# Pocket scale, 1000 g

**Who and why**
- Cooks, hobbyists and coin or bead sellers weigh small amounts away from home. They want a flat digital scale that lives in a pocket or drawer.

**What it must do**
- Weigh up to 1000 g in 0.1 g steps.
- Read the same wherever the load stands, within 0.5 g at 500 g.
- Platform at least 45 x 50 mm, easy to wipe clean.
- Weigh loose goods, such as powder, with nothing else to hand.
- Digits at least 12 mm tall, readable in a dim room.
- Four keys with a click (power, tare, unit, count), each under 4 N.
- Short instructions travel with the scale.

**Limits**
- Closed: at most 130 x 75 x 20 mm. Mass with batteries: at most 130 g.
- Standard household batteries (IEC 60086), changed without tools; 20 hours of use with the display lit.
- Dry rooms at 10 to 30 °C. A change of 10 °C may shift the full-load reading by 1 g at most.
- 20 weighings a day for five years.
- A 40 N push anywhere on the platform does no damage.
- The platform is covered in the pocket.
- The top looks like metal.

**Business**
- 200,000 a year, at a factory cost of €4.50 or less.
- Our trade is small household electronics, with our own moulding and presswork.
- Our moulds open in a straight line, without side-moving cores.
- Assembly is by hand with simple fixtures, so parts must find their place without measuring.

**Design reasoning**

## Design decisions

**1. What the numbers ask for.** Full load is 1000 g, or 9.81 N, split into 10,000 steps. The overload is 40 N, four times that. Twenty weighings a day for five years make 36,500 cycles.

**2. A beam that ignores where the load stands.** A plain bending beam with strain gauges reads force times lever. With a lever of about 20 mm, moving the load 1 mm changes the reading by 5%, or 50 g at full load. I therefore cut two bores and a joining slot through the beam. That leaves four thin webs, which bend as the corners of a parallelogram, so the platform sinks level.
- The beam is 47 x 11.5 x 6 mm, with 4.5 mm bores 18 mm apart. Its gauge faces are milled to 5.5 mm, which leaves webs of 0.5 mm.
- Each web carries 9.81 x 18 / 4 = 44 N·mm on a section modulus of 11.5 x 0.5² / 6 = 0.48 mm³, so 92 MPa.
- Aluminium 7075-T6 yields near 500 MPa. Steel webs of this size would stretch a third as much and give a third of the signal.
- I estimate 1.4 mV/V. With 3 V on the bridge, one step is 1.4 x 3 / 10,000 = 0.42 µV, which calls for a 24-bit converter.

**3. Batteries under the platform.** The lit scale draws 0.09 W, or 30 mA at 3 V.
- Coin cells of about 220 mAh last 7 hours. AAA cells of about 1000 mAh last 33. AA cells are 4 mm thicker and, with the same clearances, would take the closed scale from 16.6 to 20.6 mm.
- Two AAA cells behind the platform need a well 23.7 mm wide. The case would grow to 139 mm. Held to 130 mm, it would still be longer than this one, with a platform of only 52 mm.
- Under the display, the 8.1 mm from board to deck would sit on a well 13.15 mm high, past 20 mm before the lid.
- So the cells lie across the case under the front of the platform, and the beam lies across it behind them.

The height adds up as foot 0.5, floor 1.2, screw room 1.3, base plate 2.2, gap 1, beam 6, gap 1, carrier 1.2, cap 0.4, gap 0.6 and lid 1.2: 16.6 mm.

**4. Two pressed plates hold the beam.** Screwed to the ABS floor, the beam would tilt with it. A 2.2 mm aluminium base plate is about 185 times as stiff as that 1.2 mm floor (30 times the modulus, 6.2 times the thickness cubed). In steel, 1.5 mm would be nearly as stiff, but weigh 18 g instead of 9 and take the scale past 130 g. The thicker plate reaches down into the screw room, so it adds no height. A 1.2 mm steel carrier takes the free end, and forks round the battery well. Each plate has a pad embossed by 1 mm, so that the middle of the beam touches nothing. The cost aim decides this: the pads come with the press stroke, where loose spacers would be extra parts to buy and place.

**5. Stops for a leaning hand.** Unstopped, 40 N would put 375 MPa in the webs before any twist from an off-centre push. A set screw in the base plate meets the beam's free end after 0.33 mm, at about 1450 g in the middle. Off-centre pushes also meet a pip on the carrier (0.6 mm), posts under its rear corners (0.8 mm) and the roof of the battery well (1.25 mm).
- Without a stop of its own, the very front right corner would let the cap's skirt bend a little for good above about 30 N. A post stands 1.1 mm under the skirt there.
- I estimate that this corner sinks 0.75 mm at 1000 g, and 0.5 mm for each further 1000 g once the set screw holds the free end at 1150 g. That makes 0.86 + 0.24 = 1.1 mm at about 1630 g, or 16 N.
- The other 24 N of a 40 N push go into the post. On 2.7 x 0.4 mm of the skirt's edge they press with 22 MPa, and ABS bears about 40.

**6. Two studs under the floor.** The feet stand 88 mm apart lengthwise, and the case sags between them. Two moulded studs, 0.15 mm above the table, land under load. Less clearance would let some scales rock on them.

**7. The lid is the tray.** A hinge would tie the lid to the case, so it couldn't be filled and emptied as a tray. This lid lifts off by a thumb scoop and, turned over, is a tray 61 x 112 mm inside its rim. A recess of 51 x 100 mm holds the instructions, a PET label of 50.6 x 99.6 x 0.1 mm that lies flush. It tells how to switch on, tare with the tray, change the unit, count and change the cells, and gives the 1000 g limit. The print is on its back, so that goods touch only the film. Four nibs spring 0.3 mm over catches on the deck. The mould forms each catch through a slot below it.

**8. A plastic case.** A zinc floor of 64 x 115 x 1.2 mm would weigh 58 g against 9 g in ABS, and break the 130 g limit. The upper housing is chrome-plated ABS. The platform cap is 0.4 mm stainless steel, which wipes clean.

**9. A lit display on one board.** A finished display module would bring a second board. For cost I take bare LCD glass with 13.4 mm digits, joined to our board by a zebra strip. The strip is 4.2 mm high in a gap of 3.6, a squeeze of 14%. An acrylic guide with an LED at each end lights the glass.

**10. Keys on one strip.** Four caps hang on arms from a common bar, so one piece goes in by hand. An arm gives about 4.7 N/mm at the middle of the cap. Over 0.25 mm that adds 1.2 N to the dome's 1.6 N.

**11. Warmth.** The beam softens and the gauges gain as they warm, together about 0.052% a kelvin. A 100 ohm nickel resistor in series with the 1000 ohm bridge takes off 0.59% x 100 / 1100 = 0.054%.

## Making
- **Housings, lid, door, key strip:** injection-moulded ABS. All open straight; the lid's 0.25 mm undercuts strip off the core.
- **Upper housing:** then plated, with its inside masked against stray metal near the board.
- **Light guide:** moulded acrylic, gated on a long edge, away from the LEDs.
- **Cap:** blanked, drawn once, trimmed and polished.
- **Base plate, carrier:** aluminium 5052-H32 and galvanised steel, each in a progressive die.
- **Beam:** sawn from bar and tapped, then bores, slot and gauge faces in one set-up, because they set the webs.
- **Contacts:** pressed steel strip, nickel-plated.
- **Battery springs:** coiled spring steel, nickel-plated so that they take solder.
- **Circuit board:** FR4, with its parts placed by machine and reflowed.
- **Face, tape, films, label:** die-cut, the label after printing.
- **Bought:** cells, LCD glass, zebra strip, domes, gauges, span resistor, foam, screws and feet.

## Assembly
1. Cement the gauges, terminal and resistor to the beam through a template, which has pins for the beam's end holes, a window for each gauge, and one window for terminal and resistor together, as these stand only 0.25 mm apart. Each window is 0.1 mm larger than what it holds; terminal and resistor go against the two ends of theirs. Wire them, file the webs to even out the corners, and coat with silicone.
2. Put base plate and carrier on a jig's two pins; screw the beam between them and fit the stop screw.
3. Lay the upper housing face down. Add glass, keys, zebra strip, foam, films and guide.
4. Solder the two battery springs to their contacts, and push the contacts into the lower housing. Lay the base plate on its pegs and screw it down.
5. Stick the key domes to the board, solder its leads and screw it in. Close the case with four screws.
6. Stick on the cap through a frame that fills its gap, then the display face and feet.
7. Fit cells and door. Calibrate, and set the stop screw through the floor.
8. Stick the instructions into the lid's recess, and click on the lid.

## Check against the brief
- **1000 g:** to be tested. I estimate that the first stop is met at 1020 g at the very front left corner, a thin margin: at 1000 g the cap has sunk about 1.2 of the 1.25 mm to the well's roof. Moulding tolerance can take the rest, so that roof must be thinned.
- **0.1 g steps; 0.5 g wherever the load stands:** to be tested.
- **Platform:** met, 53.5 x 61 mm (at least 45 x 50), stainless.
- **Instructions:** met, by the label in the lid.
- **Loose goods, cover:** met by the lid. A push on the middle of its roof reaches the platform after 0.6 mm and goes into the stops.
- **Digits:** met, 13.4 mm (at least 12). Readability in dim light is to be tested.
- **Keys:** about 2.8 N by calculation; to be tested.
- **Closed size:** met, 115 x 64 x 16.6 mm (at most 130 x 75 x 20).
- **Mass:** not shown yet, at about 125 g by calculation against 130. The pieces weigh 99 g and the two cells 23 g, together 122 g; I allow 3 g for the board's components, the leads and the chrome, a guess to be replaced by a sum from the parts list and the plating's thickness. With a steel base plate it would be about 134 g. A complete scale must still be weighed.
- **Batteries:** two AAA (IEC R03) behind a door opened by a fingernail, met. The 33 hours are to be tested.
- **10 °C shift:** 0.2 g by calculation, perhaps 0.5; to be tested.
- **Five years:** 92 MPa against a fatigue strength near 160; to be tested.
- **40 N anywhere:** to be tested. At the very front right corner, where the cap's skirt would bend a little for good above about 30 N, the post takes over at about 16 N by my estimate.
- **Metal look:** met with the lid off. Missed with it on, as the closed lid is black plastic: it must get a metallic finish, or the buyer must say whether the top under it is enough.
- **Straight moulds:** met, as slots form the catches and the lid's nibs strip off the core.
- **Hand assembly:** met except for the key domes, by pegs, jig, frame and template. The gauges have no locating feature on the beam, so the template places them from its end holes. Nothing places the key domes on the board yet; they need a template too.
- **€4.50:** not costed; that must be done for 200,000 a year before release. The embossed pads, bare glass and moulds without side cores serve it.

Other trade-offs and open points: over most of the platform's left half, the stops act only at about 1550 to 1900 g. With a firm zebra strip the board bows, and the middle may get only 8% squeeze; the strip's hardness must be settled with its maker, or the board held there too. Only screw friction keeps the platform from slewing. The play in the carrier's holes (0.1 mm each way, screws 6 mm apart) could swing the far corner by 1.5 mm lengthwise, past the gap of 0.6, so two pegs must lock it to the beam. The base plate's holes have the same play, so it needs two pegs to the beam as well. The leads have no plugs, and only the gauges and their wiring are sealed.

design.py (build123d, millimetres) builds the pieces and their assembly, and ends with product, the parts list, where each made piece names the folder of its shop programs. Part 1 of 2:

FILE: design.py
"""Digital pocket scale, 1000 g x 0.1 g, with its lid lying on the platform as a tray."""
from math import degrees, radians, tan

from build123d import *


# Case. Heights count from the table.
WIDTH, LENGTH, CORNER = 64, 115, 6
BOTTOM, SEAM, LEDGE, DECK = 0.5, 7.2, 9, 13.3
WALL, RIB, LIP_H, DRAFT = 1.2, 1, 1, 1
SHELL_DRAFT, SHELL_ROUND = 2, 5.5  # of lower housing and lid
FLOOR = BOTTOM + WALL
PLAY, FLOAT = 0.2, 0.15  # between moulded pieces: sideways, and under what holds them down
DECK_W, DECK_L, DECK_CORNER, DECK_DRAFT, DECK_ROUND, DECK_T = 58, 109, 3.2, 4, 1, 1.5
CEILING = DECK - DECK_T
NOSE_Y, NOSE_Z = -43, 10.2  # the deck curves down from NOSE_Y to the height NOSE_Z at its front
SCOOP_R, SCOOP_AT = 30, (0, -71, 34.6)
CATCH_Y, CATCH_L, SLOT_X, SLOT_W = 45.5, 3.4, 28.9, 1.1  # a slot in the ledge under each catch
CATCH_X, CATCH_RAMP, CATCH_LEAD, CATCH_TOP = 29.9, 25, 15, 11.3  # the catch's tip, and the angles under and over it
CHEEK_X, CHEEK_L, CHEEK_FLARE, CHEEK_TOP = 30.25, 2.5, 10.5, 11.2  # cheeks beside the rear catches hold the shut lid lengthwise

# Lid
LID_H, LID_WALL, LID_ROOF, LID_EDGE = 7.6, 1.5, 1.2, 0.3
NIB_L, NIB_Z, NIB_H, NIB_BITE = 6, 0.8, 0.25, 0.3  # four nibs click under the catches, which stay sprung against their pads; about 25 N shut or open an end
RAMP_RISE = 1 / tan(radians(CATCH_RAMP))
CATCH_Z = LEDGE + NIB_Z + NIB_BITE * RAMP_RISE
LABEL_W, LABEL_L, LABEL_DEPTH = 51, 100, 0.1  # recess for the instructions
TRAY_AT, TRAY_TURN = (2, 26), 91

# Display
FACE_W, FACE_L, FACE_R, FACE_Y = 54, 27, 1.2, -27.8
FACE_T, TAPE_T = 0.4, 0.1
RECESS_Z = DECK - FACE_T - TAPE_T
WINDOW_W, WINDOW_L, WINDOW_R = 45, 18.5, 0.3
GLASS_W, GLASS_L, GLASS_PLATE, GLASS_LEDGE, GLASS_Y = 48, 24, 1.4, 2.5, -26.5
GLASS_Z = CEILING - 2 * GLASS_PLATE
DIGIT_W, DIGIT_L, DIGIT_BAR, DIGIT_PITCH, DIGIT_AT = 5.6, 13.4, 1.1, 7.6, (17.4, -28.4)
ZEBRA_L, ZEBRA_T, ZEBRA_H = 48, 2, 4.2  # free height; squeezed by 14 % at the screws and by 10 % where the board bows
ZEBRA_Y = GLASS_Y + (GLASS_L - GLASS_LEDGE) / 2

# Board
BOARD_W, BOARD_L, BOARD_T, BOARD_R, BOARD_Y, BOARD_TOP = 58, 35.8, 1.6, 1.5, -31.9, 6.8
BOARD_Z, BOARD_HOLE = BOARD_TOP - BOARD_T, 2.1
BOARD_SCREWS = [(s * 26.6, y) for s in (-1, 1) for y in (-17, -32.8)]
BOARD_POST_D, BOARD_POSTS = 2.4, [(s * 13.6, -47) for s in (-1, 1)]
BRIDGE_PADS = [(-27.2, -21.2 - 2.5 * i) for i in range(4)]
SUPPLY_PADS = [(27.2, -23), (27.2, -27)]

# Backlight: reflector, guide and diffuser lie dry on each other; two foam pads press them onto the board, and the glass into its pocket
GUIDE_L, GUIDE_T, GUIDE_Y, NOTCH_W, NOTCH_L = 19.8, 1.2, -27, 1.5, 4
PRISMS, PRISM_PITCH, PRISM_END, PRISM_MID = 43, 1, 0.05, 0.1  # grooves that turn the light upward, deeper toward the middle
GUIDE_PEG_D, GUIDE_PEG_L, GUIDE_PEGS = 1.3, 1.4, [(s * (GLASS_W - NOTCH_W) / 2, -4) for s in (-1, 1)]
FILM_R, FILM_T, FILM_NOTCH, FOAM_T = 0.5, 0.15, 9.8, 1  # the foam is squeezed by 30 %
GUIDE_Z = BOARD_TOP + FILM_T

# Keys
KEY_W, KEY_L, KEY_PITCH, KEY_Y, KEY_PROUD, KEY_R, KEY_END_R = 12.3, 6.4, 13.6, -45.6, 0.5, 0.7, 1.8
KEY_XS = [(i - 1.5) * KEY_PITCH for i in range(4)]
KEY_GAP, KEY_LEAN = 0.25, 0.2  # a pressed key leans forward
KEY_WALL, KEY_FOOT, STEM_D = 1, 7.7, 1.8
ARM_W, ARM_T = 1.7, 1.1
BAR_W, BAR_Y, BAR_TOP = 1.6, -38, KEY_FOOT + ARM_T
PEG_D, PEG_SHOULDER, EYE_D, PEGS = 1.4, 2.2, 3.5, [(s * 25.9, -37) for s in (-1, 1)]
DOME_D, DOME_T, DOME_TRAVEL = 6, 0.1, 0.25

# Platform
PAN_W, PAN_L, PAN_H, PAN_T, PAN_CORNER, PAN_ROUND = 53.5, 61, 2.2, 0.4, 2.4, 1.6
PAN_Y, PAN_TOP, PAN_GAP = 18.5, 14.8, 0.6
CARRIER_W, CARRIER_L, CARRIER_T = 49.5, 57, 1.2
CARRIER_Z = PAN_TOP - PAN_T - CARRIER_T
# Overload stops. 1000 g at the nearest edge or corner close them by 0.33 (pip), 0.5 (posts) and 1.2 (roof)
PIP_D, PIP_X, PIP_GAP = 2, -19, 0.6  # a pip of the carrier lands on the beam's fixed end
POST_D, POST_GAP = 3.2, 0.8  # posts under the carrier's rear corners
CORNER_POST, CORNER_GAP = (24, -11.4), 1.1  # a post under the cap's skirt at the front right corner; 1000 g there closes it by about 0.75
FORK_W, FORK_Y = 40, -5.1  # the carrier forks round the battery well, whose roof stops the cap after 1.25

# Load cell: at 1000 g its four webs of 0.5 bear 90 MPa, let it sink 0.18 (0.24 with the base plate) and give 1.4 mV/V at the leads
BEAM_L, BEAM_W, BEAM_H, BEAM_X, BEAM_Y = 47, 11.5, 6, -2, 23.6
PAD_W, PAD_L, PAD_R, PAD_H = 7, 12, 2, 1  # a pad in each plate keeps the middle of the beam clear
BEAM_Z = CARRIER_Z - PAD_H - BEAM_H
BORE_D, BORE_PITCH, BEAM_SLOT = 4.5, 18, 3  # two reamed bores make the webs, and a slot joins them
LAND_L, LAND_H, LAND_R = 26, 5.5, 3  # the gauges' faces are milled in one set-up with the bores
THREAD, THREAD_CLEAR, BEAM_SCREW_L, HOLES_X, HOLES_Y = 2.5, 2.7, 6, 40, 6
FIXED_X, FREE_X = BEAM_X - HOLES_X / 2, BEAM_X + HOLES_X / 2
BEAM_ROWS = (BEAM_Y - HOLES_Y / 2, BEAM_Y + HOLES_Y / 2)
GAUGE_L, GAUGE_W, GAUGE_T = 6, 4, 0.1
GAUGES = [(s * BORE_PITCH / 2, 0, z) for z in (LAND_H / 2, -LAND_H / 2 - GAUGE_T) for s in (-1, 1)]
TERMINAL_L, TERMINAL_W, TERMINAL_T, TERMINAL_PITCH, TERMINAL_X = 8, 4, 0.3, 2, -18.5
RESISTOR_L, RESISTOR_W, RESISTOR_X = 2.5, 4, -13  # nickel foil in series with the bridge holds the span as the beam softens with warmth
SEAL_T = 0.4  # silicone over gauges, bridge wires, resistor and terminal
STOP_GAP, STOP_TIP = 0.33, 1.5  # the stop screw is set from below to meet the free end at 1450 g in the middle, 1150 g at the right edge
ACCESS_D, ACCESS = 3.4, [(FREE_X, BEAM_Y), *[(FIXED_X, y) for y in BEAM_ROWS]]  # holes in the floor, to the stop and the fixed end's screws
PLATE_W, PLATE_L, PLATE_T, PLATE_Y, SHEET_R = 56.5, 27, 2.2, 27.9, 2
PLATE_Z = BEAM_Z - PAD_H - PLATE_T
PLATE_SCREWS = [(s * x, y) for s in (-1, 1) for x, y in ((13, 17.5), (24, 34.5))]
PLATE_THREAD, PLATE_SCREW_L = 2, 3
PLATE_RIBS = (-16, -3, 13, 21.5)
# Two pilot holes run in line through base plate and carrier. A jig's pins hold both by them while the beam is screwed between,
# and two pegs of the lower housing then take the base plate by the same holes; its right one is a slot
PILOT_D, PILOT_SLOT, PLATE_PEG_D, PILOTS = 2.5, 0.6, 2.4, [(s * 20.5, 37.5) for s in (-1, 1)]

# Battery well for two AAA cells (IEC R03, 10.5 x 44.5 at most)
CELL_D, CELL_L, NUB_D, NUB_H, CELL_PITCH, CELL_Z = 10.3, 44.3, 3.7, 1.2, 10.6, 6.85
WELL_Y, WELL_L, WELL_W, WELL_END_DRAFT = 1, 47.3, 21.7, 3
WELL_TOP, ROOF_T, ROOF_L, WELL_END_TOP = 13.15, 1, 34, 9.5  # the roof ends short of the free springs, which go in from above
CONTACT_T, CONTACT_W, CONTACT_Z, CONTACT_SLOT, CONTACT_OPEN, CONTACT_GRIP = 0.3, 8.6, 2.8, 0.45, 7, 0.09
CONTACT_H, CONTACT_MID, CONTACT_R = WELL_END_TOP - CONTACT_Z, (WELL_END_TOP + CONTACT_Z) / 2 - CELL_Z, 0.5
TOOTH_H, TOOTH_L, TOOTH_Y = 0.2, 1.2, 1  # barbs that bite into the slot's ends
DIMPLE_D, DIMPLE_H = 1.9, 0.7  # lies 0.4 behind the end wall, within reach of the shortest R03 nub (0.8); centres a spring
TAG_W, TAG_L, TAG_R, TAG_HOLE, TAG_KNEE = 2.2, 2.4, 0.3, 0.9, WELL_END_TOP - CELL_Z + 0.2
SPRING_D, SPRING_WIRE, SPRING_L, SPRING_FREE, SPRING_COILS = 4.2, 0.4, 3.7, 6.7, 4  # bears within the least flat of an R03 minus pole (4.3)
CONTACT_X = (CELL_L + SPRING_L + DIMPLE_H) / 2 + CONTACT_T  # backs of the contacts
DOOR_L, DOOR_W, DOOR_T = 50, 23.6, 1.1
SEAT, PLINTH = BOTTOM + DOOR_T, BOTTOM + DOOR_T + 1
TAB_W, TAB_PITCH, TAB_REACH, TAB_T = 5, 14, 1.3, 1.1  # the tabs swing in just short of the base plate
TAB_XS, TAB_Z, TAB_ROOM = (-TAB_PITCH / 2, TAB_PITCH / 2), WALL + FLOAT, FLOOR + TAB_T + 1
LATCH_W, LATCH_T, LATCH_H, LATCH_R, LATCH_OUT, LATCH_DRAFT, BARB = 14, 1, 7.5, 1.5, -14.8, 3, 0.7
LATCH_IN, BARB_Z = LATCH_T - DOOR_W / 2, PLINTH - BOTTOM + FLOAT
GRIP_W, LATCH_TRAVEL = 16.4, 1.3  # the ends of the latch's grip stop on the door's edge
BOW_Y = LATCH_IN - PLAY - LATCH_R

# Screws and feet
SCREW_D, SCREW_L, SCREW_PILOT, SCREW_CLEAR, HEAD_ROOM, BOSS_D = 1.7, 6, 1.35, 2, 3.8, 3.9
CASE_SCREWS, BOSS_Z = [(sx * 24, sy * 52) for sx in (-1, 1) for sy in (-1, 1)], 4.4
PLATE_HEAD_ROOM, PLATE_CLEAR, PLATE_SEAT = 5.6, 2.4, PLATE_Z + PLATE_T - PLATE_SCREW_L
COUNTERBORES = ((PLATE_SCREWS, PLATE_HEAD_ROOM, PLATE_CLEAR, PLATE_SEAT, PLATE_Z), (CASE_SCREWS, HEAD_ROOM, SCREW_CLEAR, BOSS_Z - WALL, BOSS_Z))
FOOT_D, FOOT_H, FEET = 6, 1, [(sx * 22, sy * 44) for sx in (-1, 1) for sy in (-1, 1)]
# Two moulded studs under the base plate's front edge land on the table under load, and keep the case from sagging between its feet
STUD_D, STUD_GAP, STUD_DRAFT, STUDS = 3, 0.15, 30, [(s * 22, 15.5) for s in (-1, 1)]


def slab(w, l, r, z0, z1, draft=0, at=(0, 0)):
    """A block with round corners: w x l at z0, narrowing by the draft toward z1."""
    with BuildPart() as block:
        with BuildSketch(Plane((*at, z0), x_dir=(1, 0, 0), z_dir=(0, 0, z1 - z0))):
            RectangleRounded(w, l, r) if r else Rectangle(w, l)
        extrude(amount=abs(z1 - z0), taper=draft)
    return block.part


def pins(d, z0, z1, places, draft=DRAFT):
    """Round pins of diameter d at z0, narrowing toward z1."""
    with BuildPart() as row:
        for at in places:
            with BuildSketch(Plane((*at, z0), z_dir=(0, 0, z1 - z0))):
                Circle(d / 2)
            extrude(amount=abs(z1 - z0), taper=draft)
    return row.part


def dish(w, l, corner, rim, floor, radius, draft=SHELL_DRAFT):
    """A slab that narrows from its rim to a floor with a rounded edge."""
    with BuildPart() as body:
        add(slab(w, l, corner, rim, floor, draft))
        fillet(body.edges().filter_by_position(Axis.Z, floor - 0.01, floor + 0.01), radius)
    return body.part


def under_deck(rise):
    """All that lies under the deck's surface, when that is raised by rise."""
    with BuildPart() as body:
        with BuildSketch(Plane.YZ):
            with BuildLine():
                top = Line((LENGTH / 2, DECK + rise), (NOSE_Y, DECK + rise))
                nose = TangentArc(top @ 1, (-DECK_L / 2, NOSE_Z + rise), tangent=(-1, 0))
                Polyline(nose @ 1, (-DECK_L / 2, 0), (LENGTH / 2, 0), top @ 0)
            make_face()
        extrude(amount=WIDTH / 2, both=True)
    return body.part


def deck_room(wall, top):
    """The hollow under the deck."""
    with BuildPart() as room:
        add(slab(DECK_W - 2 * wall + PLAY, DECK_L - 2 * wall + PLAY, DECK_CORNER - wall, SEAM, DECK, DECK_DRAFT))
        add(under_deck(-top), mode=Mode.INTERSECT)
    return room.part


def key_outlines(grow):
    """The four keys in plan; the row's rear corners are rounder."""
    with BuildSketch() as row:
        with Locations(*[(x, KEY_Y) for x in KEY_XS]):
            Rectangle(KEY_W + 2 * grow, KEY_L + 2 * grow)
        rear = row.vertices().group_by(Axis.Y)[-1].sort_by(Axis.X)
        others = [v for v in row.vertices() if v not in (rear[0], rear[-1])]
        fillet(others, KEY_R + grow)
        rear = row.vertices().group_by(Axis.Y)[-1].sort_by(Axis.X)
        fillet([rear[0], rear[-1]], KEY_END_R + grow)
    return row.sketch


def padded_sheet(outline, t, h, at):
    """A sheet with an embossed pad that stands h above it (or below), on walls of 45 degrees."""
    with BuildPart() as sheet:
        extrude(outline, amount=t)
        for z, mode in zip((t, 0) if h > 0 else (0, t), (Mode.ADD, Mode.SUBTRACT)):
            add(slab(PAD_W + 2 * PAD_H, PAD_L + 2 * PAD_H, PAD_R + PAD_H, z, z + h, 45, at), mode=mode)
    return sheet.part


def at_catches(ends=(-1, 1)):
    """The places of the catches, each with +x outward."""
    return Locations(*[Location((0, end * CATCH_Y, 0), turn) for end in ends for turn in (0, 180)])


def make_lid():
    wall, tip = WIDTH / 2 - LID_WALL, CATCH_X - NIB_BITE
    with BuildPart() as nib:
        with BuildSketch(Plane.XZ):  # its ramp of 45 degrees centres the lid on the deck
            Polygon((wall, LID_H), (tip + NIB_Z, LID_H), (tip, LID_H - NIB_Z), (tip + NIB_H, LID_H - NIB_Z - NIB_H * RAMP_RISE), (tip + NIB_H - 0.1, 0), (wall, 0), align=None)
        extrude(amount=NIB_L, both=True)
        add(slab(2 * WIDTH, NIB_L + PLAY, 0, 0, LID_H, DRAFT), mode=Mode.INTERSECT)
    with BuildPart() as room:
        add(dish(2 * wall, LENGTH - 2 * LID_WALL, CORNER - LID_WALL, LID_H, LID_ROOF, SHELL_ROUND - LID_WALL))
        add(slab(LABEL_W, LABEL_L, 1, LID_ROOF, LID_ROOF - LABEL_DEPTH))
        with at_catches():
            add(nib.part, mode=Mode.SUBTRACT)
    with BuildPart() as lid:
        add(dish(WIDTH, LENGTH, CORNER, LID_H, 0, SHELL_ROUND))
        fillet(lid.faces().sort_by(Axis.Z)[-1].edges(), LID_EDGE)
        add(room.part, mode=Mode.SUBTRACT)
    return lid.part


def make_instruction_label():
    return slab(LABEL_W - 2 * PLAY, LABEL_L - 2 * PLAY, 1 - PLAY, 0, LABEL_DEPTH)


def make_upper_housing():
    with BuildPart() as deck:
        add(slab(DECK_W, DECK_L, DECK_CORNER, LEDGE, DECK + 1, DECK_DRAFT))
        add(under_deck(0), mode=Mode.INTERSECT)
        fillet([e for e in deck.edges() if e.bounding_box().min.Z > NOSE_Z - 0.1 and abs(e.center().X) + abs(e.center().Y - NOSE_Y) > 1], DECK_ROUND)
    root, brow = SLOT_X - RIB / 2, CATCH_X - (CATCH_TOP - CATCH_Z) * tan(radians(CATCH_LEAD))
    with BuildPart() as catch:
        with BuildSketch(Plane.XZ):  # ramps on both sides of the tip lead the lid's nib on and off, and a top of 45 degrees sheds its rim
            Polygon((root, CATCH_Z - (CATCH_X - root) * RAMP_RISE), (CATCH_X, CATCH_Z), (brow, CATCH_TOP), (root, CATCH_TOP + brow - root), align=None)
        extrude(amount=CATCH_L / 2, both=True)
    with BuildPart() as cheeks:
        gap, flare, shoulder = NIB_L / 2 + PLAY, CHEEK_L - PLAY, CHEEK_X - FLOAT
        with BuildSketch(Plane.YZ):  # a flared mouth leads the nib in
            Polygon((gap, LEDGE), (gap + CHEEK_L, LEDGE), (gap + flare, CHEEK_FLARE + flare), (gap, CHEEK_FLARE), align=None)
            mirror(about=Plane.YZ)
        extrude(amount=CHEEK_X)
        with BuildSketch(Plane.XZ):
            Polygon((root, LEDGE), (CHEEK_X, LEDGE), (shoulder, CHEEK_TOP), (root, CHEEK_TOP + shoulder - root), align=None)
        extrude(amount=LENGTH, both=True, mode=Mode.INTERSECT)
    with BuildPart() as inside:
        # pocket for glass, light guide and zebra strip; its front wall stops above the keys' arms
        add(slab(GLASS_W + 2 * (PLAY + RIB + 0.1), GLASS_L + 2 * (PLAY + RIB + 0.1), 0, CEILING, SEAM, DRAFT, (0, GLASS_Y)))
        add(slab(GLASS_W + 2 * PLAY + 0.2, GLASS_L + 2 * PLAY + 0.1, 0, SEAM, CEILING, DRAFT / 2, (0, GLASS_Y)), mode=Mode.SUBTRACT)
        add(slab(WIDTH, 6, 0, SEAM, GLASS_Z + PLAY, at=(0, BAR_Y)), mode=Mode.SUBTRACT)
        add(pins(PEG_SHOULDER, CEILING, BAR_TOP + FLOAT, PEGS))
        add(pins(PEG_D, BAR_TOP + FLOAT, BOARD_TOP + PLAY, PEGS))
        for places, foot in ((BOARD_SCREWS, BOARD_TOP), (CASE_SCREWS, BOSS_Z)):
            add(pins(BOSS_D, CEILING, foot, places))
            add(pins(SCREW_PILOT, foot, CEILING, places, DRAFT / 2), mode=Mode.SUBTRACT)
        add(under_deck(-DECK_T), mode=Mode.INTERSECT)
    with BuildPart() as housing:
        add(slab(WIDTH, LENGTH, CORNER, SEAM, LEDGE, SHELL_DRAFT))
        fillet(housing.edges().group_by(Axis.Z)[-1], 0.4)
        with Locations(SCOOP_AT):  # thumb scoop
            Sphere(SCOOP_R, rotation=(0, 90, 0), mode=Mode.SUBTRACT)
        add(deck.part)
        lip = 2 * (WALL + PLAY)
        add(slab(WIDTH - lip, LENGTH - lip, CORNER - lip / 2, SEAM, SEAM - LIP_H, SHELL_DRAFT))
        add(slab(WIDTH - lip - 2 * RIB, LENGTH - lip - 2 * RIB, CORNER - lip / 2 - RIB, SEAM - LIP_H, SEAM, SHELL_DRAFT), mode=Mode.SUBTRACT)
        add(deck_room(WALL, DECK_T), mode=Mode.SUBTRACT)
        add(inside.part)
        # openings for platform, display and keys
        add(slab(PAN_W + 2 * PAN_GAP, PAN_L + 2 * PAN_GAP, PAN_CORNER + PAN_GAP, CEILING, DECK, at=(0, PAN_Y)), mode=Mode.SUBTRACT)
        add(slab(FACE_W + PLAY, FACE_L + PLAY, FACE_R, RECESS_Z, DECK, at=(0, FACE_Y)), mode=Mode.SUBTRACT)
        add(slab(WINDOW_W, WINDOW_L, WINDOW_R, CEILING, DECK, at=(0, FACE_Y)), mode=Mode.SUBTRACT)
        with BuildSketch(Plane.XY.offset(LEDGE)):
            with Locations((0, 0), (0, -KEY_LEAN)):
                add(key_outlines(KEY_GAP))
        extrude(amount=DECK - LEDGE, mode=Mode.SUBTRACT)
        # catches for the lid, each over a slot through which the core forms its underside
        with at_catches():
            add(slab(SLOT_W, CATCH_L + 2 * PLAY, 0, SEAM - LIP_H, CATCH_Z, DRAFT / 2, (SLOT_X + SLOT_W / 2, 0)), mode=Mode.SUBTRACT)
            add(catch.part)
        with at_catches([1]):
            add(cheeks.part)
    return housing.part

def well_room():
    """The room for the cells, open toward the door."""
    with BuildPart() as room:
        add(slab(WELL_L + 1, WELL_W, 0, SEAT, WELL_TOP - ROOF_T, DRAFT, (0, WELL_Y)))
        add(slab(WELL_L, 2 * WELL_W, 0, SEAT, WELL_TOP, WELL_END_DRAFT, (0, WELL_Y)), mode=Mode.INTERSECT)
    return room.part


def latch_room():
    """The opening in floor and well through which the door's latch rises."""
    return slab(LATCH_W + 3 * PLAY, 5, 0, BOTTOM, BOTTOM + LATCH_H + LATCH_R + 0.5, LATCH_DRAFT, (0, WELL_Y + LATCH_OUT - PLAY + 2.5))

def make_lower_housing():
    with BuildPart() as inside:
        add(slab(2 * (CONTACT_X + WALL), WELL_W + 2 * RIB, 0.5, FLOOR, WELL_TOP, DRAFT, (0, WELL_Y)))
        for side in (-1, 1):  # the well's ends are low and open, so that the contacts go in from above
            add(slab(WIDTH - ROOF_L, 2 * WELL_W, 0, WELL_END_TOP, WELL_TOP, at=(side * WIDTH / 2, WELL_Y)), mode=Mode.SUBTRACT)
        add(slab(DOOR_L + 2 * (PLAY + WALL), DOOR_W + 2 * (PLAY + WALL), 1.5, FLOOR, PLINTH, DRAFT, (0, WELL_Y)))
        add(slab(GRIP_W + 2 * (PLAY + WALL), 9, 1, FLOOR, PLINTH, DRAFT, (0, WELL_Y + LATCH_OUT + 1)))
        for x in PLATE_RIBS:
            add(slab(RIB, PLATE_L + 1, 0, FLOOR, PLATE_Z, DRAFT, (x, PLATE_Y - 1.5)))
        add(pins(PLATE_HEAD_ROOM + 2 * RIB, FLOOR, PLATE_Z, PLATE_SCREWS))
        add(pins(PLATE_PEG_D, FLOOR, PLATE_Z + PLATE_T + 0.5, PILOTS))
        add(pins(HEAD_ROOM + 2 * RIB + 0.2, BOTTOM, BOSS_Z, CASE_SCREWS))
        add(pins(FOOT_D + 2 * WALL, FLOOR, FOOT_H + WALL, FEET))
        add(pins(POST_D, FLOOR, CARRIER_Z - POST_GAP, [at for at in FEET if at[1] > 0]))
        add(pins(POST_D, FLOOR, PAN_TOP - PAN_H - CORNER_GAP, [CORNER_POST]))
        add(pins(BOARD_POST_D, FLOOR, BOARD_Z, BOARD_POSTS))
    with BuildPart() as outer:
        add(dish(WIDTH, LENGTH, CORNER, SEAM, BOTTOM, SHELL_ROUND))
        add(slab(WIDTH, LENGTH, 0, SEAM, WELL_TOP))
    with BuildPart() as housing:
        add(dish(WIDTH, LENGTH, CORNER, SEAM, BOTTOM, SHELL_ROUND))
        add(dish(WIDTH - 2 * WALL, LENGTH - 2 * WALL, CORNER - WALL, SEAM, FLOOR, SHELL_ROUND - WALL), mode=Mode.SUBTRACT)
        add(inside.part)
        add(outer.part, mode=Mode.INTERSECT)
        add(well_room(), mode=Mode.SUBTRACT)
        # slots that grip the contacts by their edges: two single ones on the right, the bridge on the left
        for side, y, more in ((1, -CELL_PITCH / 2, 0), (1, CELL_PITCH / 2, 0), (-1, 0, CELL_PITCH)):
            with BuildSketch(Plane.XZ.offset(-WELL_Y - y)):
                with Locations((side * (CONTACT_X - CONTACT_T / 2), CELL_Z + CONTACT_MID)):
                    Trapezoid(CONTACT_SLOT, CONTACT_H, 90 - DRAFT / 2, rotation=180)
            extrude(amount=(CONTACT_W + more - CONTACT_GRIP) / 2, both=True, mode=Mode.SUBTRACT)
            add(slab(2, CONTACT_OPEN + more, 0, WELL_END_TOP, SEAT, DRAFT / 2, (side * (CONTACT_X - 1.2), WELL_Y + y)), mode=Mode.SUBTRACT)
        # the door's seat, with openings for its tabs and latch and a dip for the fingernail
        add(slab(DOOR_L + 2 * PLAY, DOOR_W + 2 * PLAY, 1 + PLAY, BOTTOM, SEAT, at=(0, WELL_Y)), mode=Mode.SUBTRACT)
        for x in TAB_XS:
            add(slab(TAB_W + 2 * PLAY, 2, 0, SEAT, TAB_ROOM, at=(x, WELL_Y + DOOR_W / 2 + PLAY - 1)), mode=Mode.SUBTRACT)
            add(slab(TAB_W + 2 * PLAY, 3, 0, FLOOR, TAB_ROOM, at=(x, WELL_Y + DOOR_W / 2 + 1)), mode=Mode.SUBTRACT)
        add(latch_room(), mode=Mode.SUBTRACT)
        add(slab(GRIP_W + 2 * PLAY, 4, 0, BOTTOM, SEAT, at=(0, WELL_Y + LATCH_OUT - PLAY + 2)), mode=Mode.SUBTRACT)
        add(slab(LATCH_W - 1.5, 5, 1.5, BOTTOM, SEAT, at=(0, WELL_Y + LATCH_OUT)), mode=Mode.SUBTRACT)
        for places, head, clear, seat, top in COUNTERBORES:
            add(pins(head, BOTTOM, seat, places), mode=Mode.SUBTRACT)
            add(pins(clear, BOTTOM, top, places, 0), mode=Mode.SUBTRACT)
        add(pins(ACCESS_D, BOTTOM, FLOOR, ACCESS), mode=Mode.SUBTRACT)
        add(pins(FOOT_D + 2 * PLAY, BOTTOM, FOOT_H, FEET), mode=Mode.SUBTRACT)
        add(pins(STUD_D, BOTTOM, STUD_GAP, STUDS, STUD_DRAFT))
    return housing.part


def latch_flanks():
    return slab(LATCH_W, 2 * DOOR_W, 0, 0, 2 * LATCH_H, LATCH_DRAFT)


def make_battery_door():
    inner = LATCH_R - LATCH_T
    with BuildPart() as door:
        with BuildSketch(Plane.YZ):  # hairpin latch, with a ramp above its barb
            with BuildLine():
                Polyline((BOW_Y + LATCH_R, LATCH_H), (LATCH_IN, 0), (LATCH_IN - LATCH_T, 0), (BOW_Y + inner, LATCH_H))
                CenterArc((BOW_Y, LATCH_H), inner, 0, 180)
                Polyline((BOW_Y - inner, LATCH_H), (LATCH_OUT + LATCH_T, BARB_Z), (LATCH_OUT + LATCH_T, 0), (LATCH_OUT, 0), (LATCH_OUT, BARB_Z),
                         (LATCH_OUT - BARB, BARB_Z), (LATCH_OUT - BARB, BARB_Z + 0.3), (LATCH_OUT + 0.35, BARB_Z + 2), (BOW_Y - LATCH_R, LATCH_H))
                CenterArc((BOW_Y, LATCH_H), LATCH_R, 0, 180)
            make_face()
        extrude(amount=LATCH_W, both=True)
        add(latch_flanks(), mode=Mode.INTERSECT)
        with BuildSketch():
            RectangleRounded(DOOR_L, DOOR_W, 1)
            with Locations((0, LATCH_OUT)):
                Rectangle(GRIP_W, -LATCH_OUT - DOOR_W / 2 - LATCH_TRAVEL, align=(Align.CENTER, Align.MIN))
            with Locations((0, LATCH_OUT + LATCH_T)):
                Rectangle(LATCH_W, LATCH_TRAVEL, align=(Align.CENTER, Align.MIN), mode=Mode.SUBTRACT)
        extrude(amount=DOOR_T)
        for x in TAB_XS:  # tabs that hook over the housing's floor
            add(slab(TAB_W, WALL, 0, DOOR_T, TAB_Z + TAB_T, at=(x, (DOOR_W - WALL) / 2)))
            add(slab(TAB_W, TAB_REACH, 0, TAB_Z, TAB_Z + TAB_T, at=(x, (DOOR_W + TAB_REACH) / 2)))
    return door.part


def key_hollows(wall):
    with BuildPart() as hollows:
        for x in KEY_XS:
            add(slab(KEY_W - 2 * wall, KEY_L - 2 * wall, KEY_R, KEY_FOOT, DECK, DRAFT, (x, KEY_Y)))
        add(under_deck(KEY_PROUD - wall), mode=Mode.INTERSECT)
    return hollows.part


def make_key_strip():
    with BuildPart() as caps:
        with BuildSketch(Plane.XY.offset(KEY_FOOT)):
            add(key_outlines(0.08))
        extrude(amount=DECK + 1 - KEY_FOOT, taper=DRAFT)
        add(under_deck(KEY_PROUD), mode=Mode.INTERSECT)
        fillet([e for e in caps.edges() if e.bounding_box().min.Z > LEDGE and abs(e.center().Y - NOSE_Y) > 0.01], 0.3)
    with BuildPart() as strip:
        add(caps.part)
        rear = KEY_Y + KEY_L / 2 - KEY_WALL / 2
        for x in KEY_XS:
            add(slab(ARM_W, BAR_Y - rear, 0, KEY_FOOT, BAR_TOP, at=(x, (BAR_Y + rear) / 2)))  # spring arm
        add(key_hollows(KEY_WALL), mode=Mode.SUBTRACT)
        add(pins(STEM_D, DECK - KEY_PROUD, BOARD_TOP + DOME_TRAVEL + DOME_T, [(x, KEY_Y) for x in KEY_XS]))
        add(slab(2 * PEGS[1][0], BAR_W, 0, BAR_TOP, BOARD_TOP, at=(0, BAR_Y)))
        add(pins(EYE_D, BAR_TOP, BOARD_TOP, PEGS, 0))
        add(pins(PEG_D + PLAY, BAR_TOP, BOARD_TOP, PEGS, 0), mode=Mode.SUBTRACT)
    return strip.part


def make_display_face():
    return slab(FACE_W, FACE_L, FACE_R, 0, FACE_T)


def make_face_tape():
    with BuildPart() as tape:
        with BuildSketch():
            RectangleRounded(FACE_W, FACE_L, FACE_R)
            RectangleRounded(WINDOW_W, WINDOW_L, WINDOW_R, mode=Mode.SUBTRACT)
        extrude(amount=TAPE_T)
    return tape.part


def notched(length):
    """The backlight in plan, with a notch of that length in each end."""
    with BuildSketch() as plan:
        RectangleRounded(GLASS_W, GUIDE_L, FILM_R)
        with GridLocations(GLASS_W, 0, 2, 1):
            RectangleRounded(2 * NOTCH_W, length, FILM_R, mode=Mode.SUBTRACT)
    return plan.sketch


def make_light_guide():
    with BuildPart() as guide:
        extrude(notched(NOTCH_L), amount=GUIDE_T)  # an LED shines into each notch
        with BuildSketch(Plane.XZ):
            half = PRISMS // 2
            for i in range(-half, half + 1):
                with Locations((i * PRISM_PITCH, 0)):
                    RegularPolygon(PRISM_MID - (PRISM_MID - PRISM_END) * abs(i) / half, 4)
        extrude(amount=GUIDE_L, both=True, mode=Mode.SUBTRACT)
        add(pins(GUIDE_PEG_D, 0, -GUIDE_PEG_L, GUIDE_PEGS, 3 * DRAFT))
    return guide.part


def make_film():
    with BuildPart() as film:
        extrude(notched(FILM_NOTCH), amount=FILM_T)  # the notches pass the LEDs and the guide's pegs
    return film.part


def make_board():
    with BuildPart() as board:
        with BuildSketch():
            RectangleRounded(BOARD_W, BOARD_L, BOARD_R)
            with Locations(*[(x, y - BOARD_Y) for x, y in BOARD_SCREWS]):
                Circle(BOARD_HOLE / 2, mode=Mode.SUBTRACT)
            with Locations(*[(x, GUIDE_Y + y - BOARD_Y) for x, y in GUIDE_PEGS]):
                Circle((GUIDE_PEG_D + PLAY) / 2, mode=Mode.SUBTRACT)
        extrude(amount=BOARD_T)
    return board.part


def make_platform_cap():
    with BuildPart() as cap:
        add(dish(PAN_W, PAN_L, PAN_CORNER, PAN_T - PAN_H, PAN_T, PAN_ROUND, 0))
        add(dish(PAN_W - 2 * PAN_T, PAN_L - 2 * PAN_T, PAN_CORNER - PAN_T, PAN_T - PAN_H, 0, PAN_ROUND - PAN_T, 0), mode=Mode.SUBTRACT)
    return cap.part


def make_carrier():
    pad, pip = (FREE_X, BEAM_Y - PAN_Y), PAD_H - PIP_GAP
    with BuildSketch() as outline:
        Rectangle(CARRIER_W, CARRIER_L)
        with Locations((0, FORK_Y - CARRIER_L / 2)):
            Rectangle(FORK_W, CARRIER_L, mode=Mode.SUBTRACT)
        fillet(outline.vertices(), SHEET_R)
    with BuildPart() as carrier:
        add(padded_sheet(outline.sketch, CARRIER_T, -PAD_H, pad))
        for z, mode in ((0, Mode.ADD), (CARRIER_T, Mode.SUBTRACT)):
            add(pins(PIP_D + 2 * pip, z, z - pip, [(PIP_X, pad[1])], 45), mode=mode)
        with Locations(pad), GridLocations(0, HOLES_Y, 1, 2):
            Hole(THREAD_CLEAR / 2)
        with Locations(*[(x, y - PAN_Y) for x, y in PILOTS]):
            Hole(PILOT_D / 2)
    return carrier.part


def make_base_plate():
    pad, stop = (FIXED_X, BEAM_Y - PLATE_Y), (FREE_X, BEAM_Y - PLATE_Y)
    left, right = [(x, y - PLATE_Y) for x, y in PILOTS]
    with BuildSketch() as outline:
        RectangleRounded(PLATE_W, PLATE_L, SHEET_R)
        with Locations(left):
            Circle(PILOT_D / 2, mode=Mode.SUBTRACT)
        with Locations(right):
            SlotCenterToCenter(PILOT_SLOT, PILOT_D, mode=Mode.SUBTRACT)
    with BuildPart() as plate:
        add(padded_sheet(outline.sketch, PLATE_T, PAD_H, pad))
        with Locations(stop, *[(x, y - PLATE_Y) for x, y in PLATE_SCREWS]):
            Hole(PLATE_THREAD / 2)
        with Locations(pad), GridLocations(0, HOLES_Y, 1, 2):
            Hole(THREAD_CLEAR / 2)
    return plate.part


def beam_window():
    """The two bores and their slot, seen from the front."""
    with BuildSketch() as window:
        with GridLocations(BORE_PITCH, 0, 2, 1):
            Circle(BORE_D / 2)
        Rectangle(BORE_PITCH, BEAM_SLOT)
    return window.sketch


def make_beam():
    with BuildPart() as beam:
        with BuildSketch(Plane.XZ):
            Rectangle(BEAM_L, BEAM_H)
            add(beam_window(), mode=Mode.SUBTRACT)
            with GridLocations(0, LAND_H + 2 * LAND_R, 1, 2):
                SlotCenterToCenter(LAND_L, 2 * LAND_R, mode=Mode.SUBTRACT)
        extrude(amount=BEAM_W / 2, both=True)
        with GridLocations(HOLES_X, HOLES_Y, 2, 2):
            Hole(THREAD / 2)
    return beam.part


def tooth(edge):
    """A barb on a contact's edge, with its ramp leading the way in."""
    return [(edge, TOOTH_Y - TOOTH_L), (edge + TOOTH_H, TOOTH_Y), (edge, TOOTH_Y)]


def contact_plate(dimples):
    """A battery contact with its back on z = 0; y counts upward from the cells' axes."""
    edge = (CONTACT_W + dimples[-1] - dimples[0]) / 2
    with BuildPart() as plate:
        with BuildSketch():
            with Locations((0, CONTACT_MID)):
                RectangleRounded(2 * edge, CONTACT_H, CONTACT_R)
            Polygon(*tooth(edge), align=None)
            mirror(about=Plane.YZ)
        extrude(amount=CONTACT_T)
        for z, mode in ((CONTACT_T, Mode.ADD), (0, Mode.SUBTRACT)):
            add(pins(DIMPLE_D + 2 * DIMPLE_H, z, z + DIMPLE_H, [(x, 0) for x in dimples], 45), mode=mode)
    return plate.part


def make_bridge_contact():
    return contact_plate([-CELL_PITCH / 2, CELL_PITCH / 2])


def make_end_contact():
    top, knee = CONTACT_MID + CONTACT_H / 2, TAG_KNEE + TAG_R
    with BuildPart() as contact:
        add(contact_plate([0]))
        with BuildSketch(Plane.YZ) as tag:  # solder tag, bent back over the well's end wall
            Polygon((top, 0), (knee, 0), (knee, -TAG_L), (knee + CONTACT_T, -TAG_L), (knee + CONTACT_T, CONTACT_T), (top, CONTACT_T), align=None)
            fillet(tag.vertices().sort_by_distance((knee, 0))[0], TAG_R)
            fillet(tag.vertices().sort_by_distance((knee + CONTACT_T, CONTACT_T))[0], TAG_R + CONTACT_T)
        extrude(amount=TAG_W / 2, both=True)
        with Locations(Location((0, knee, TAG_W / 2 - TAG_L), (90, 0, 0))):
            Cylinder(TAG_HOLE / 2, 3, mode=Mode.SUBTRACT)
    return contact.part


def make_battery_spring():
    with BuildPart() as spring:
        with BuildSketch():
            Circle(SPRING_D / 2)
            Circle(SPRING_D / 2 - SPRING_WIRE, mode=Mode.SUBTRACT)
        extrude(amount=SPRING_L)
    return spring.part


# Bought parts

def make_lcd_glass():
    with BuildPart() as glass:
        add(slab(GLASS_W, GLASS_L - GLASS_LEDGE, 0, 0, GLASS_PLATE, at=(0, -GLASS_LEDGE / 2)))
        add(slab(GLASS_W, GLASS_L, 0, GLASS_PLATE, 2 * GLASS_PLATE))  # the front plate overhangs, with the contacts on its underside
    return glass.part


def make_lcd_segments():
    """The segments that are on with an empty platform."""
    across, along = DIGIT_W - DIGIT_BAR, (DIGIT_L - DIGIT_BAR) / 2
    with BuildPart() as segments:
        with BuildSketch():
            for x in (0, -DIGIT_PITCH):
                with Locations((x, along), (x, -along)):
                    SlotOverall(across - 0.6, DIGIT_BAR)
                with Locations((x, 0)), GridLocations(across, along, 2, 2):
                    SlotOverall(along - 0.5, DIGIT_BAR, rotation=90)
            with Locations((-DIGIT_PITCH / 2, -along)):
                Circle(DIGIT_BAR / 2)
        extrude(amount=0.05)
    return segments.part


def make_zebra_strip():
    return slab(ZEBRA_L, ZEBRA_T, 0, 0, ZEBRA_H)


def make_key_dome():
    with BuildPart() as dome:
        with BuildSketch(Plane.XZ):
            with BuildLine():
                under = TangentArc((0, DOME_TRAVEL), (DOME_D / 2 - 0.3, 0), tangent=(1, 0))
                over = TangentArc((0, DOME_TRAVEL + DOME_T), (DOME_D / 2 - 0.3, DOME_T), tangent=(1, 0))
                Polyline(under @ 1, (DOME_D / 2, 0), (DOME_D / 2, DOME_T), over @ 1)
                Line(under @ 0, over @ 0)
            make_face()
        revolve()
    return dome.part


def make_strain_gauge():
    return slab(GAUGE_L, GAUGE_W, 0, 0, GAUGE_T)


def make_gauge_terminal():
    return slab(TERMINAL_L, TERMINAL_W, 0, 0, TERMINAL_T)


def make_span_resistor():
    return slab(RESISTOR_L, RESISTOR_W, 0, 0, GAUGE_T)


def make_gauge_seal():
    """A coat of silicone on the beam's two lands and its front; the bores and the slot stay open."""
    front = Plane.XZ.offset(BEAM_W / 2)
    with BuildPart() as seal:
        with BuildSketch(front):
            Rectangle(LAND_L, LAND_H + 2 * SEAL_T)
            with Locations((TERMINAL_X - TERMINAL_L / 2 - SEAL_T, 0)):
                Rectangle(-TERMINAL_X, TERMINAL_W + 2 * SEAL_T, align=(Align.MIN, Align.CENTER))
            add(beam_window(), mode=Mode.SUBTRACT)
        extrude(amount=TERMINAL_T + SEAL_T)
        with BuildSketch(front), GridLocations(0, LAND_H + SEAL_T, 1, 2):
            Rectangle(LAND_L, SEAL_T)
        extrude(amount=-BEAM_W)
        with Locations(*GAUGES):
            add(make_strain_gauge(), mode=Mode.SUBTRACT)
        add(front * Pos(TERMINAL_X, 0) * make_gauge_terminal(), mode=Mode.SUBTRACT)
        add(front * Pos(RESISTOR_X, 0) * make_span_resistor(), mode=Mode.SUBTRACT)
    return seal.part


def make_glass_pad():
    return slab(NOTCH_W, GUIDE_L, 0, 0, FOAM_T)


def make_cell():
    with BuildPart() as cell:
        add(pins(CELL_D, 0, CELL_L - NUB_H, [(0, 0)], 0))
        chamfer(cell.edges().filter_by(GeomType.CIRCLE), 0.4)
        add(pins(NUB_D, CELL_L - NUB_H, CELL_L, [(0, 0)], 0))
    return cell.part

def make_foot():
    return pins(FOOT_D, 0, -FOOT_H, [(0, 0)], 26)


def pan_screw(d, length, head_d, head_h, tip_d, tip_l):
    with BuildPart() as screw:
        with BuildSketch(Plane.XZ):
            Polygon((0, -length), (tip_d / 2, -length), (d / 2, tip_l - length), (d / 2, 0), (head_d / 2, 0), (head_d / 2, head_h / 2), (head_d / 3, head_h), (0, head_h), align=None)
        revolve()
        with Locations((0, 0, head_h)):  # cross recess
            for turn in (0, 90):
                Box(head_d / 2, d / 4, head_h, rotation=(0, 0, turn), mode=Mode.SUBTRACT)
    return screw.part


def make_tapping_screw():
    return pan_screw(SCREW_D, SCREW_L, 3.2, 1.4, 0.3, 1.4)

def make_beam_screw():
    return pan_screw(THREAD, BEAM_SCREW_L, 5.5, 0.8, 1.9, 0.3)


def make_plate_screw():
    return pan_screw(PLATE_THREAD, PLATE_SCREW_L, 5, 0.8, 1.5, 0.25)


def make_stop_screw():
    with BuildPart() as screw:
        add(pins(PLATE_THREAD, 0, -PLATE_SCREW_L, [(0, 0)], 0))
        chamfer(screw.edges().group_by(Axis.Z)[0], (PLATE_THREAD - STOP_TIP) / 2)
        with BuildSketch():
            RegularPolygon(0.45, 6, major_radius=False)
        extrude(amount=-1, mode=Mode.SUBTRACT)
    return screw.part


if __name__ == "__main__":
    screw, beam_screw, gauge, dome, film = make_tapping_screw(), make_beam_screw(), make_strain_gauge(), make_key_dome(), make_film()
    plate_screw, contact, spring, cell, foot = make_plate_screw(), make_end_contact(), make_battery_spring(), make_cell(), make_foot()
    flip = Rot(180, 0, 0)
    front, rear = WELL_Y - CELL_PITCH / 2, WELL_Y + CELL_PITCH / 2
    webs = (BEAM_X - BORE_PITCH / 2, BEAM_X + BORE_PITCH / 2)
    on_beam = Pos(BEAM_X, BEAM_Y, BEAM_Z + BEAM_H / 2)
    terminal = (BEAM_X + TERMINAL_X, BEAM_Y - BEAM_W / 2, BEAM_Z + BEAM_H / 2)
    resistor = (BEAM_X + RESISTOR_X, *terminal[1:])

    def in_well(side, y, inset=0):
        """A place on a cell's axis at the left (-1) or right (1) end of the well, with z toward the other end."""
        return Plane((side * (CONTACT_X - inset), y, CELL_Z), x_dir=(0, -side, 0), z_dir=(-side, 0, 0)).location

    assembly = Compound(children=[
        Pos(0, 0, 0) * make_lower_housing(),  # Lower housing-1
        Pos(0, 0, 0) * make_upper_housing(),  # Upper housing-1
        Pos(*TRAY_AT, PAN_TOP) * Rot(0, 0, TRAY_TURN) * make_lid(),  # Lid-1
        Pos(*TRAY_AT, PAN_TOP + LID_ROOF - LABEL_DEPTH) * Rot(0, 0, TRAY_TURN) * make_instruction_label(),  # Instruction label-1
        Pos(0, WELL_Y, BOTTOM) * make_battery_door(),  # Battery door-1
        Pos(0, PAN_Y, PAN_TOP - PAN_T) * make_platform_cap(),  # Platform cap-1
        Pos(0, PAN_Y, CARRIER_Z) * make_carrier(),  # Carrier-1
        on_beam * make_beam(),  # Load cell beam-1
        Pos(0, PLATE_Y, PLATE_Z) * make_base_plate(),  # Base plate-1
        *[on_beam * Pos(at) * gauge for at in GAUGES],  # Strain gauge
        Pos(terminal) * Rot(90, 0, 0) * make_gauge_terminal(),  # Gauge terminal-1
        Pos(resistor) * Rot(90, 0, 0) * make_span_resistor(),  # Span resistor-1
        on_beam * make_gauge_seal(),  # Gauge seal-1
        *[Pos(FIXED_X, y, BEAM_Z - PLATE_T) * flip * beam_screw for y in BEAM_ROWS],  # Beam screw
        *[Pos(FREE_X, y, BEAM_Z + BEAM_H + CARRIER_T) * beam_screw for y in BEAM_ROWS],  # Beam screw
        Pos(0, FACE_Y, DECK - FACE_T) * make_display_face(),  # Display face-1
        Pos(0, FACE_Y, RECESS_Z) * make_face_tape(),  # Face tape-1
        Pos(0, GLASS_Y, GLASS_Z) * make_lcd_glass(),  # LCD glass-1
        Pos(*DIGIT_AT, CEILING) * make_lcd_segments(),  # LCD segments-1
        Pos(0, ZEBRA_Y, BOARD_TOP) * make_zebra_strip(),  # Zebra strip-1
        Pos(0, GUIDE_Y, BOARD_TOP) * film,  # Reflector film-1
        Pos(0, GUIDE_Y, GUIDE_Z) * make_light_guide(),  # Light guide-1
        Pos(0, GUIDE_Y, GUIDE_Z + GUIDE_T) * film,  # Diffuser film-1
        *[Pos(x, GUIDE_Y, GLASS_Z - FOAM_T) * make_glass_pad() for x, _ in GUIDE_PEGS],  # Glass pad
        Pos(0, 0, 0) * make_key_strip(),  # Key strip-1
        *[Pos(x, KEY_Y, BOARD_TOP) * dome for x in KEY_XS],  # Key dome
        Pos(0, BOARD_Y, BOARD_Z) * make_board(),  # Circuit board-1
        *[in_well(1, y) * contact for y in (front, rear)],  # End contact
        in_well(-1, WELL_Y) * make_bridge_contact(),  # Bridge contact-1
        *[in_well(side, y, CONTACT_T) * spring for side, y in ((-1, front), (1, rear))],  # Battery spring
        *[in_well(side, y, CONTACT_T + SPRING_L) * cell for side, y in ((-1, front), (1, rear))],  # AAA cell
        *[Pos(*at, PLATE_SEAT) * flip * plate_screw for at in PLATE_SCREWS],  # Plate screw
        Pos(FREE_X, BEAM_Y, BEAM_Z - STOP_GAP - PLATE_SCREW_L) * flip * make_stop_screw(),  # Stop screw-1
        *[Pos(*at, BOARD_Z) * flip * screw for at in BOARD_SCREWS],  # Board screw
        *[Pos(*at, BOSS_Z - WALL) * flip * screw for at in CASE_SCREWS],  # Case screw
        *[Pos(*at, FOOT_H) * foot for at in FEET],  # Foot
    ])

    def copies(name, count):
        return [f"{name}-{i + 1}" for i in range(count)]

    def wire(d, colour, *points):
        return {"d": d, "finish": f"{colour} plastic", "through": [["case", list(p)] for p in points]}

    def wafer_screw(d, pitch, length):
        thread = {"male": True, "d": d, "pitch": pitch, "from": [0, 0, 0], "to": [0, 0, -length]}
        return {"bought": f"wafer head screw M{d}x{length}, cross recess", "material": "steel", "finish": "zinc steel", "threads": [thread]}

    def press(key):
        return [{"move": {key: angle}, "seconds": 0.25} for angle in (key_swing, 0)]

    # Wiring; the terminal's pads are excitation +, signal -, signal +, excitation
    # The six leads to the board are soldered before the case is shut, and have 40 of slack folded under the board
    pads = [(terminal[0] + (i - 1.5) * TERMINAL_PITCH, terminal[1] - TERMINAL_T, terminal[2]) for i in range(4)]
    tabs = [(resistor[0] + s * RESISTOR_L / 4, resistor[1] - GAUGE_T, resistor[2]) for s in (-1, 1)]
    corners = [*pads[:3], tabs[1]]  # excitation - reaches the bridge through the span resistor
    wires = [wire(0.2, "orange", pads[3], (terminal[0] + TERMINAL_L / 2, pads[3][1] - 0.2, terminal[2]), tabs[0])]
    for x, up, pair in ((webs[0], 1, (0, 1)), (webs[1], 1, (1, 3)), (webs[0], -1, (0, 2)), (webs[1], -1, (2, 3))):  # the gauges, joined as a full bridge
        z = terminal[2] + up * (LAND_H / 2 + GAUGE_T)
        for tab, (px, py, pz) in zip((-2, -1), (corners[i] for i in pair)):
            wires.append(wire(0.2, "orange", (x + tab, BEAM_Y - 1, z), (x + tab, terminal[1], z + up * 0.1), (x + tab - 1, py - 0.2, z - up * 0.5), (px + 1, py - 0.2, z - up * 0.6), (px, py, pz + up)))
    for i, (colour, (px, py, pz), pad) in enumerate(zip(("red", "white", "green", "black"), pads, BRIDGE_PADS)):  # from the fixed end, past the well, to the board
        x, z = -26.7 - 0.7 * i, 6.6 + 0.7 * i
        wires.append(wire(0.6, colour, (px, py, pz), (px - 0.8, py - 1.2, z), (-25.5, py - 1.2, z), (-27.2, 11, z), (x, -3, 4.5), (x, -14.5, 3.3), (x, pad[1] + 1.5, 3.3), (*pad, BOARD_Z)))
    for colour, y, x, pad in zip(("red", "black"), (front, rear), (27, 28), SUPPLY_PADS):
        wires.append(wire(0.8, colour, (CONTACT_X + TAG_L - TAG_W / 2, y, WELL_END_TOP + 0.6), (26.7, y, 9), (x, y - 3, 4.5), (x, -14.5, 3.2), (x, pad[1] + 2, 3.2), (*pad, BOARD_Z)))

    UP, DOWN = [0, 0, 1], [0, 0, -1]
    lcd = "segment LCD glass 5 digits, negative, 4 commons, 3 V, 48 x 24, for a zebra strip"
    keys = ["tare key", "unit key", "count key", "power key"]
    beam_root = (PAD_W - HOLES_X) / 2
    beam_swing = degrees(STOP_GAP / (HOLES_X / 2 + STOP_TIP / 2 - beam_root))
    bow_z = LATCH_H + LATCH_R - LATCH_T / 2
    key_root = BAR_Y - BAR_W / 2
    key_swing = degrees(DOME_TRAVEL / (key_root - KEY_Y))

    product = {
        "name": "Digital pocket scale",
        "yearly": 200000,
        "pieces": {
            "Lower housing": {"folder": "lower_housing", "material": "ABS", "finish": "black plastic"},
            "Upper housing": {"folder": "upper_housing", "material": "ABS", "finish": "chrome"},
            "Lid": {"folder": "lid", "material": "ABS", "finish": "#1c211e plastic"},
            "Instruction label": {"folder": "instruction_label", "material": "PET", "finish": "white plastic"},
            "Battery door": {"folder": "battery_door", "material": "ABS", "finish": "black plastic"},
            "Key strip": {"folder": "key_strip", "material": "ABS", "finish": "#26242a plastic"},
            "Platform cap": {"folder": "platform_cap", "material": "stainless steel 304", "finish": "stainless steel"},
            "Carrier": {"folder": "carrier", "material": "galvanised steel DX51D", "finish": "zinc steel"},
            "Base plate": {"folder": "base_plate", "material": "aluminium 5052-H32", "finish": "aluminium"},
            "Load cell beam": {"folder": "beam", "material": "aluminium 7075-T6", "finish": "aluminium"},
            "Display face": {"folder": "display_face", "material": "PC", "finish": "smoked black clear"},
            "Face tape": {"folder": "face_tape", "material": "PET", "finish": "black plastic"},
            "Light guide": {"folder": "light_guide", "material": "acrylic", "finish": "clear"},
            "Reflector film": {"folder": "film", "material": "PET", "finish": "white plastic"},
            "Diffuser film": {"folder": "film", "material": "PET", "finish": "frosted clear"},
            "Circuit board": {"folder": "board", "material": "FR4", "finish": "green"},
            "End contact": {"folder": "end_contact", "material": "steel DC01", "finish": "nickel"},
            "Bridge contact": {"folder": "bridge_contact", "material": "steel DC01", "finish": "nickel"},
            "Battery spring": {"folder": "battery_spring", "material": "spring steel", "finish": "nickel"},
            "LCD glass": {"bought": lcd, "material": "glass", "finish": "#3a423e plastic", "grams": 7.5},
            "LCD segments": {"bought": lcd, "material": "liquid crystal", "finish": "white plastic", "grams": 0.01},
            "Zebra strip": {"bought": "zebra connector strip 48 x 2 x 4.2, with sponge sides", "material": "silicone", "finish": "pink rubber", "grams": 0.4},
            "Key dome": {"bought": "snap dome 6 mm, 1.6 N, on adhesive tape", "material": "stainless spring steel 301", "finish": "stainless steel", "grams": 0.02, "flexible": True},
            "Strain gauge": {"bought": "encapsulated foil strain gauge 1000 ohm, 6 x 4", "material": "polyimide", "finish": "#c8862a plastic", "grams": 0.01, "flexible": True},
            "Gauge terminal": {"bought": "bondable solder terminal, 4 pads", "material": "copper on epoxy glass", "finish": "copper", "grams": 0.03},
            "Span resistor": {"bought": "bondable nickel foil resistor 100 ohm, 0.59 %/K, 2.5 x 4", "material": "polyimide", "finish": "nickel", "grams": 0.01},
            "Gauge seal": {"bought": "neutral-cure RTV silicone coating", "material": "silicone", "finish": "white rubber", "grams": 0.35},
            "Glass pad": {"bought": "self-adhesive foam tape 1.5 x 1", "material": "foam", "finish": "black rubber", "grams": 0.01},
            "AAA cell": {"bought": "CELL AAA"},
            # The machine screws and the stop screw come with a nylon locking patch, which isn't drawn
            "Beam screw": wafer_screw(THREAD, 0.45, BEAM_SCREW_L),
            "Plate screw": wafer_screw(PLATE_THREAD, 0.4, PLATE_SCREW_L),
            "Stop screw": {"bought": "ISO4026 M2x3 with nylon locking patch"},
            **{name: {"bought": "TAPPING 1.7x6"} for name in ("Board screw", "Case screw")},
            "Foot": {"bought": "FOOT 6x1"},
        },
        "bodies": {"case": [], "tray": ["Lid-1", "Instruction label-1"]},
        "joins": [
            ["Platform cap-1", "Carrier-1", "glue"],  # thin transfer tape, drawn without thickness
            ["LCD segments-1", "LCD glass-1", "glue"],
            ["Instruction label-1", "Lid-1", "glue"],
            *[["Face tape-1", c, "glue"] for c in ("Display face-1", "Upper housing-1")],
            ["Battery door-1", "Lower housing-1", "snap"],
            ["Battery spring-1", "Bridge contact-1", "solder"],
            ["Battery spring-2", "End contact-2", "solder"],
            *[[c, "Load cell beam-1", "glue"] for c in [*copies("Strain gauge", 4), "Gauge terminal-1", "Span resistor-1", "Gauge seal-1"]],
            *[[c, "LCD glass-1", "glue"] for c in copies("Glass pad", 2)],
            *[[c, "Circuit board-1", "glue"] for c in copies("Key dome", 4)],
            *[[c, "Lower housing-1", "press"] for c in [*copies("End contact", 2), "Bridge contact-1"]],  # barbed
            *[[c, "Lower housing-1", "glue"] for c in copies("Foot", 4)],
        ],
        "joints": [
            {"name": "lift", "type": "slide", "on": "case", "moves": "tray", "at": [*TRAY_AT, PAN_TOP], "axis": UP, "range": [0, 40], "loose": True},
        ],
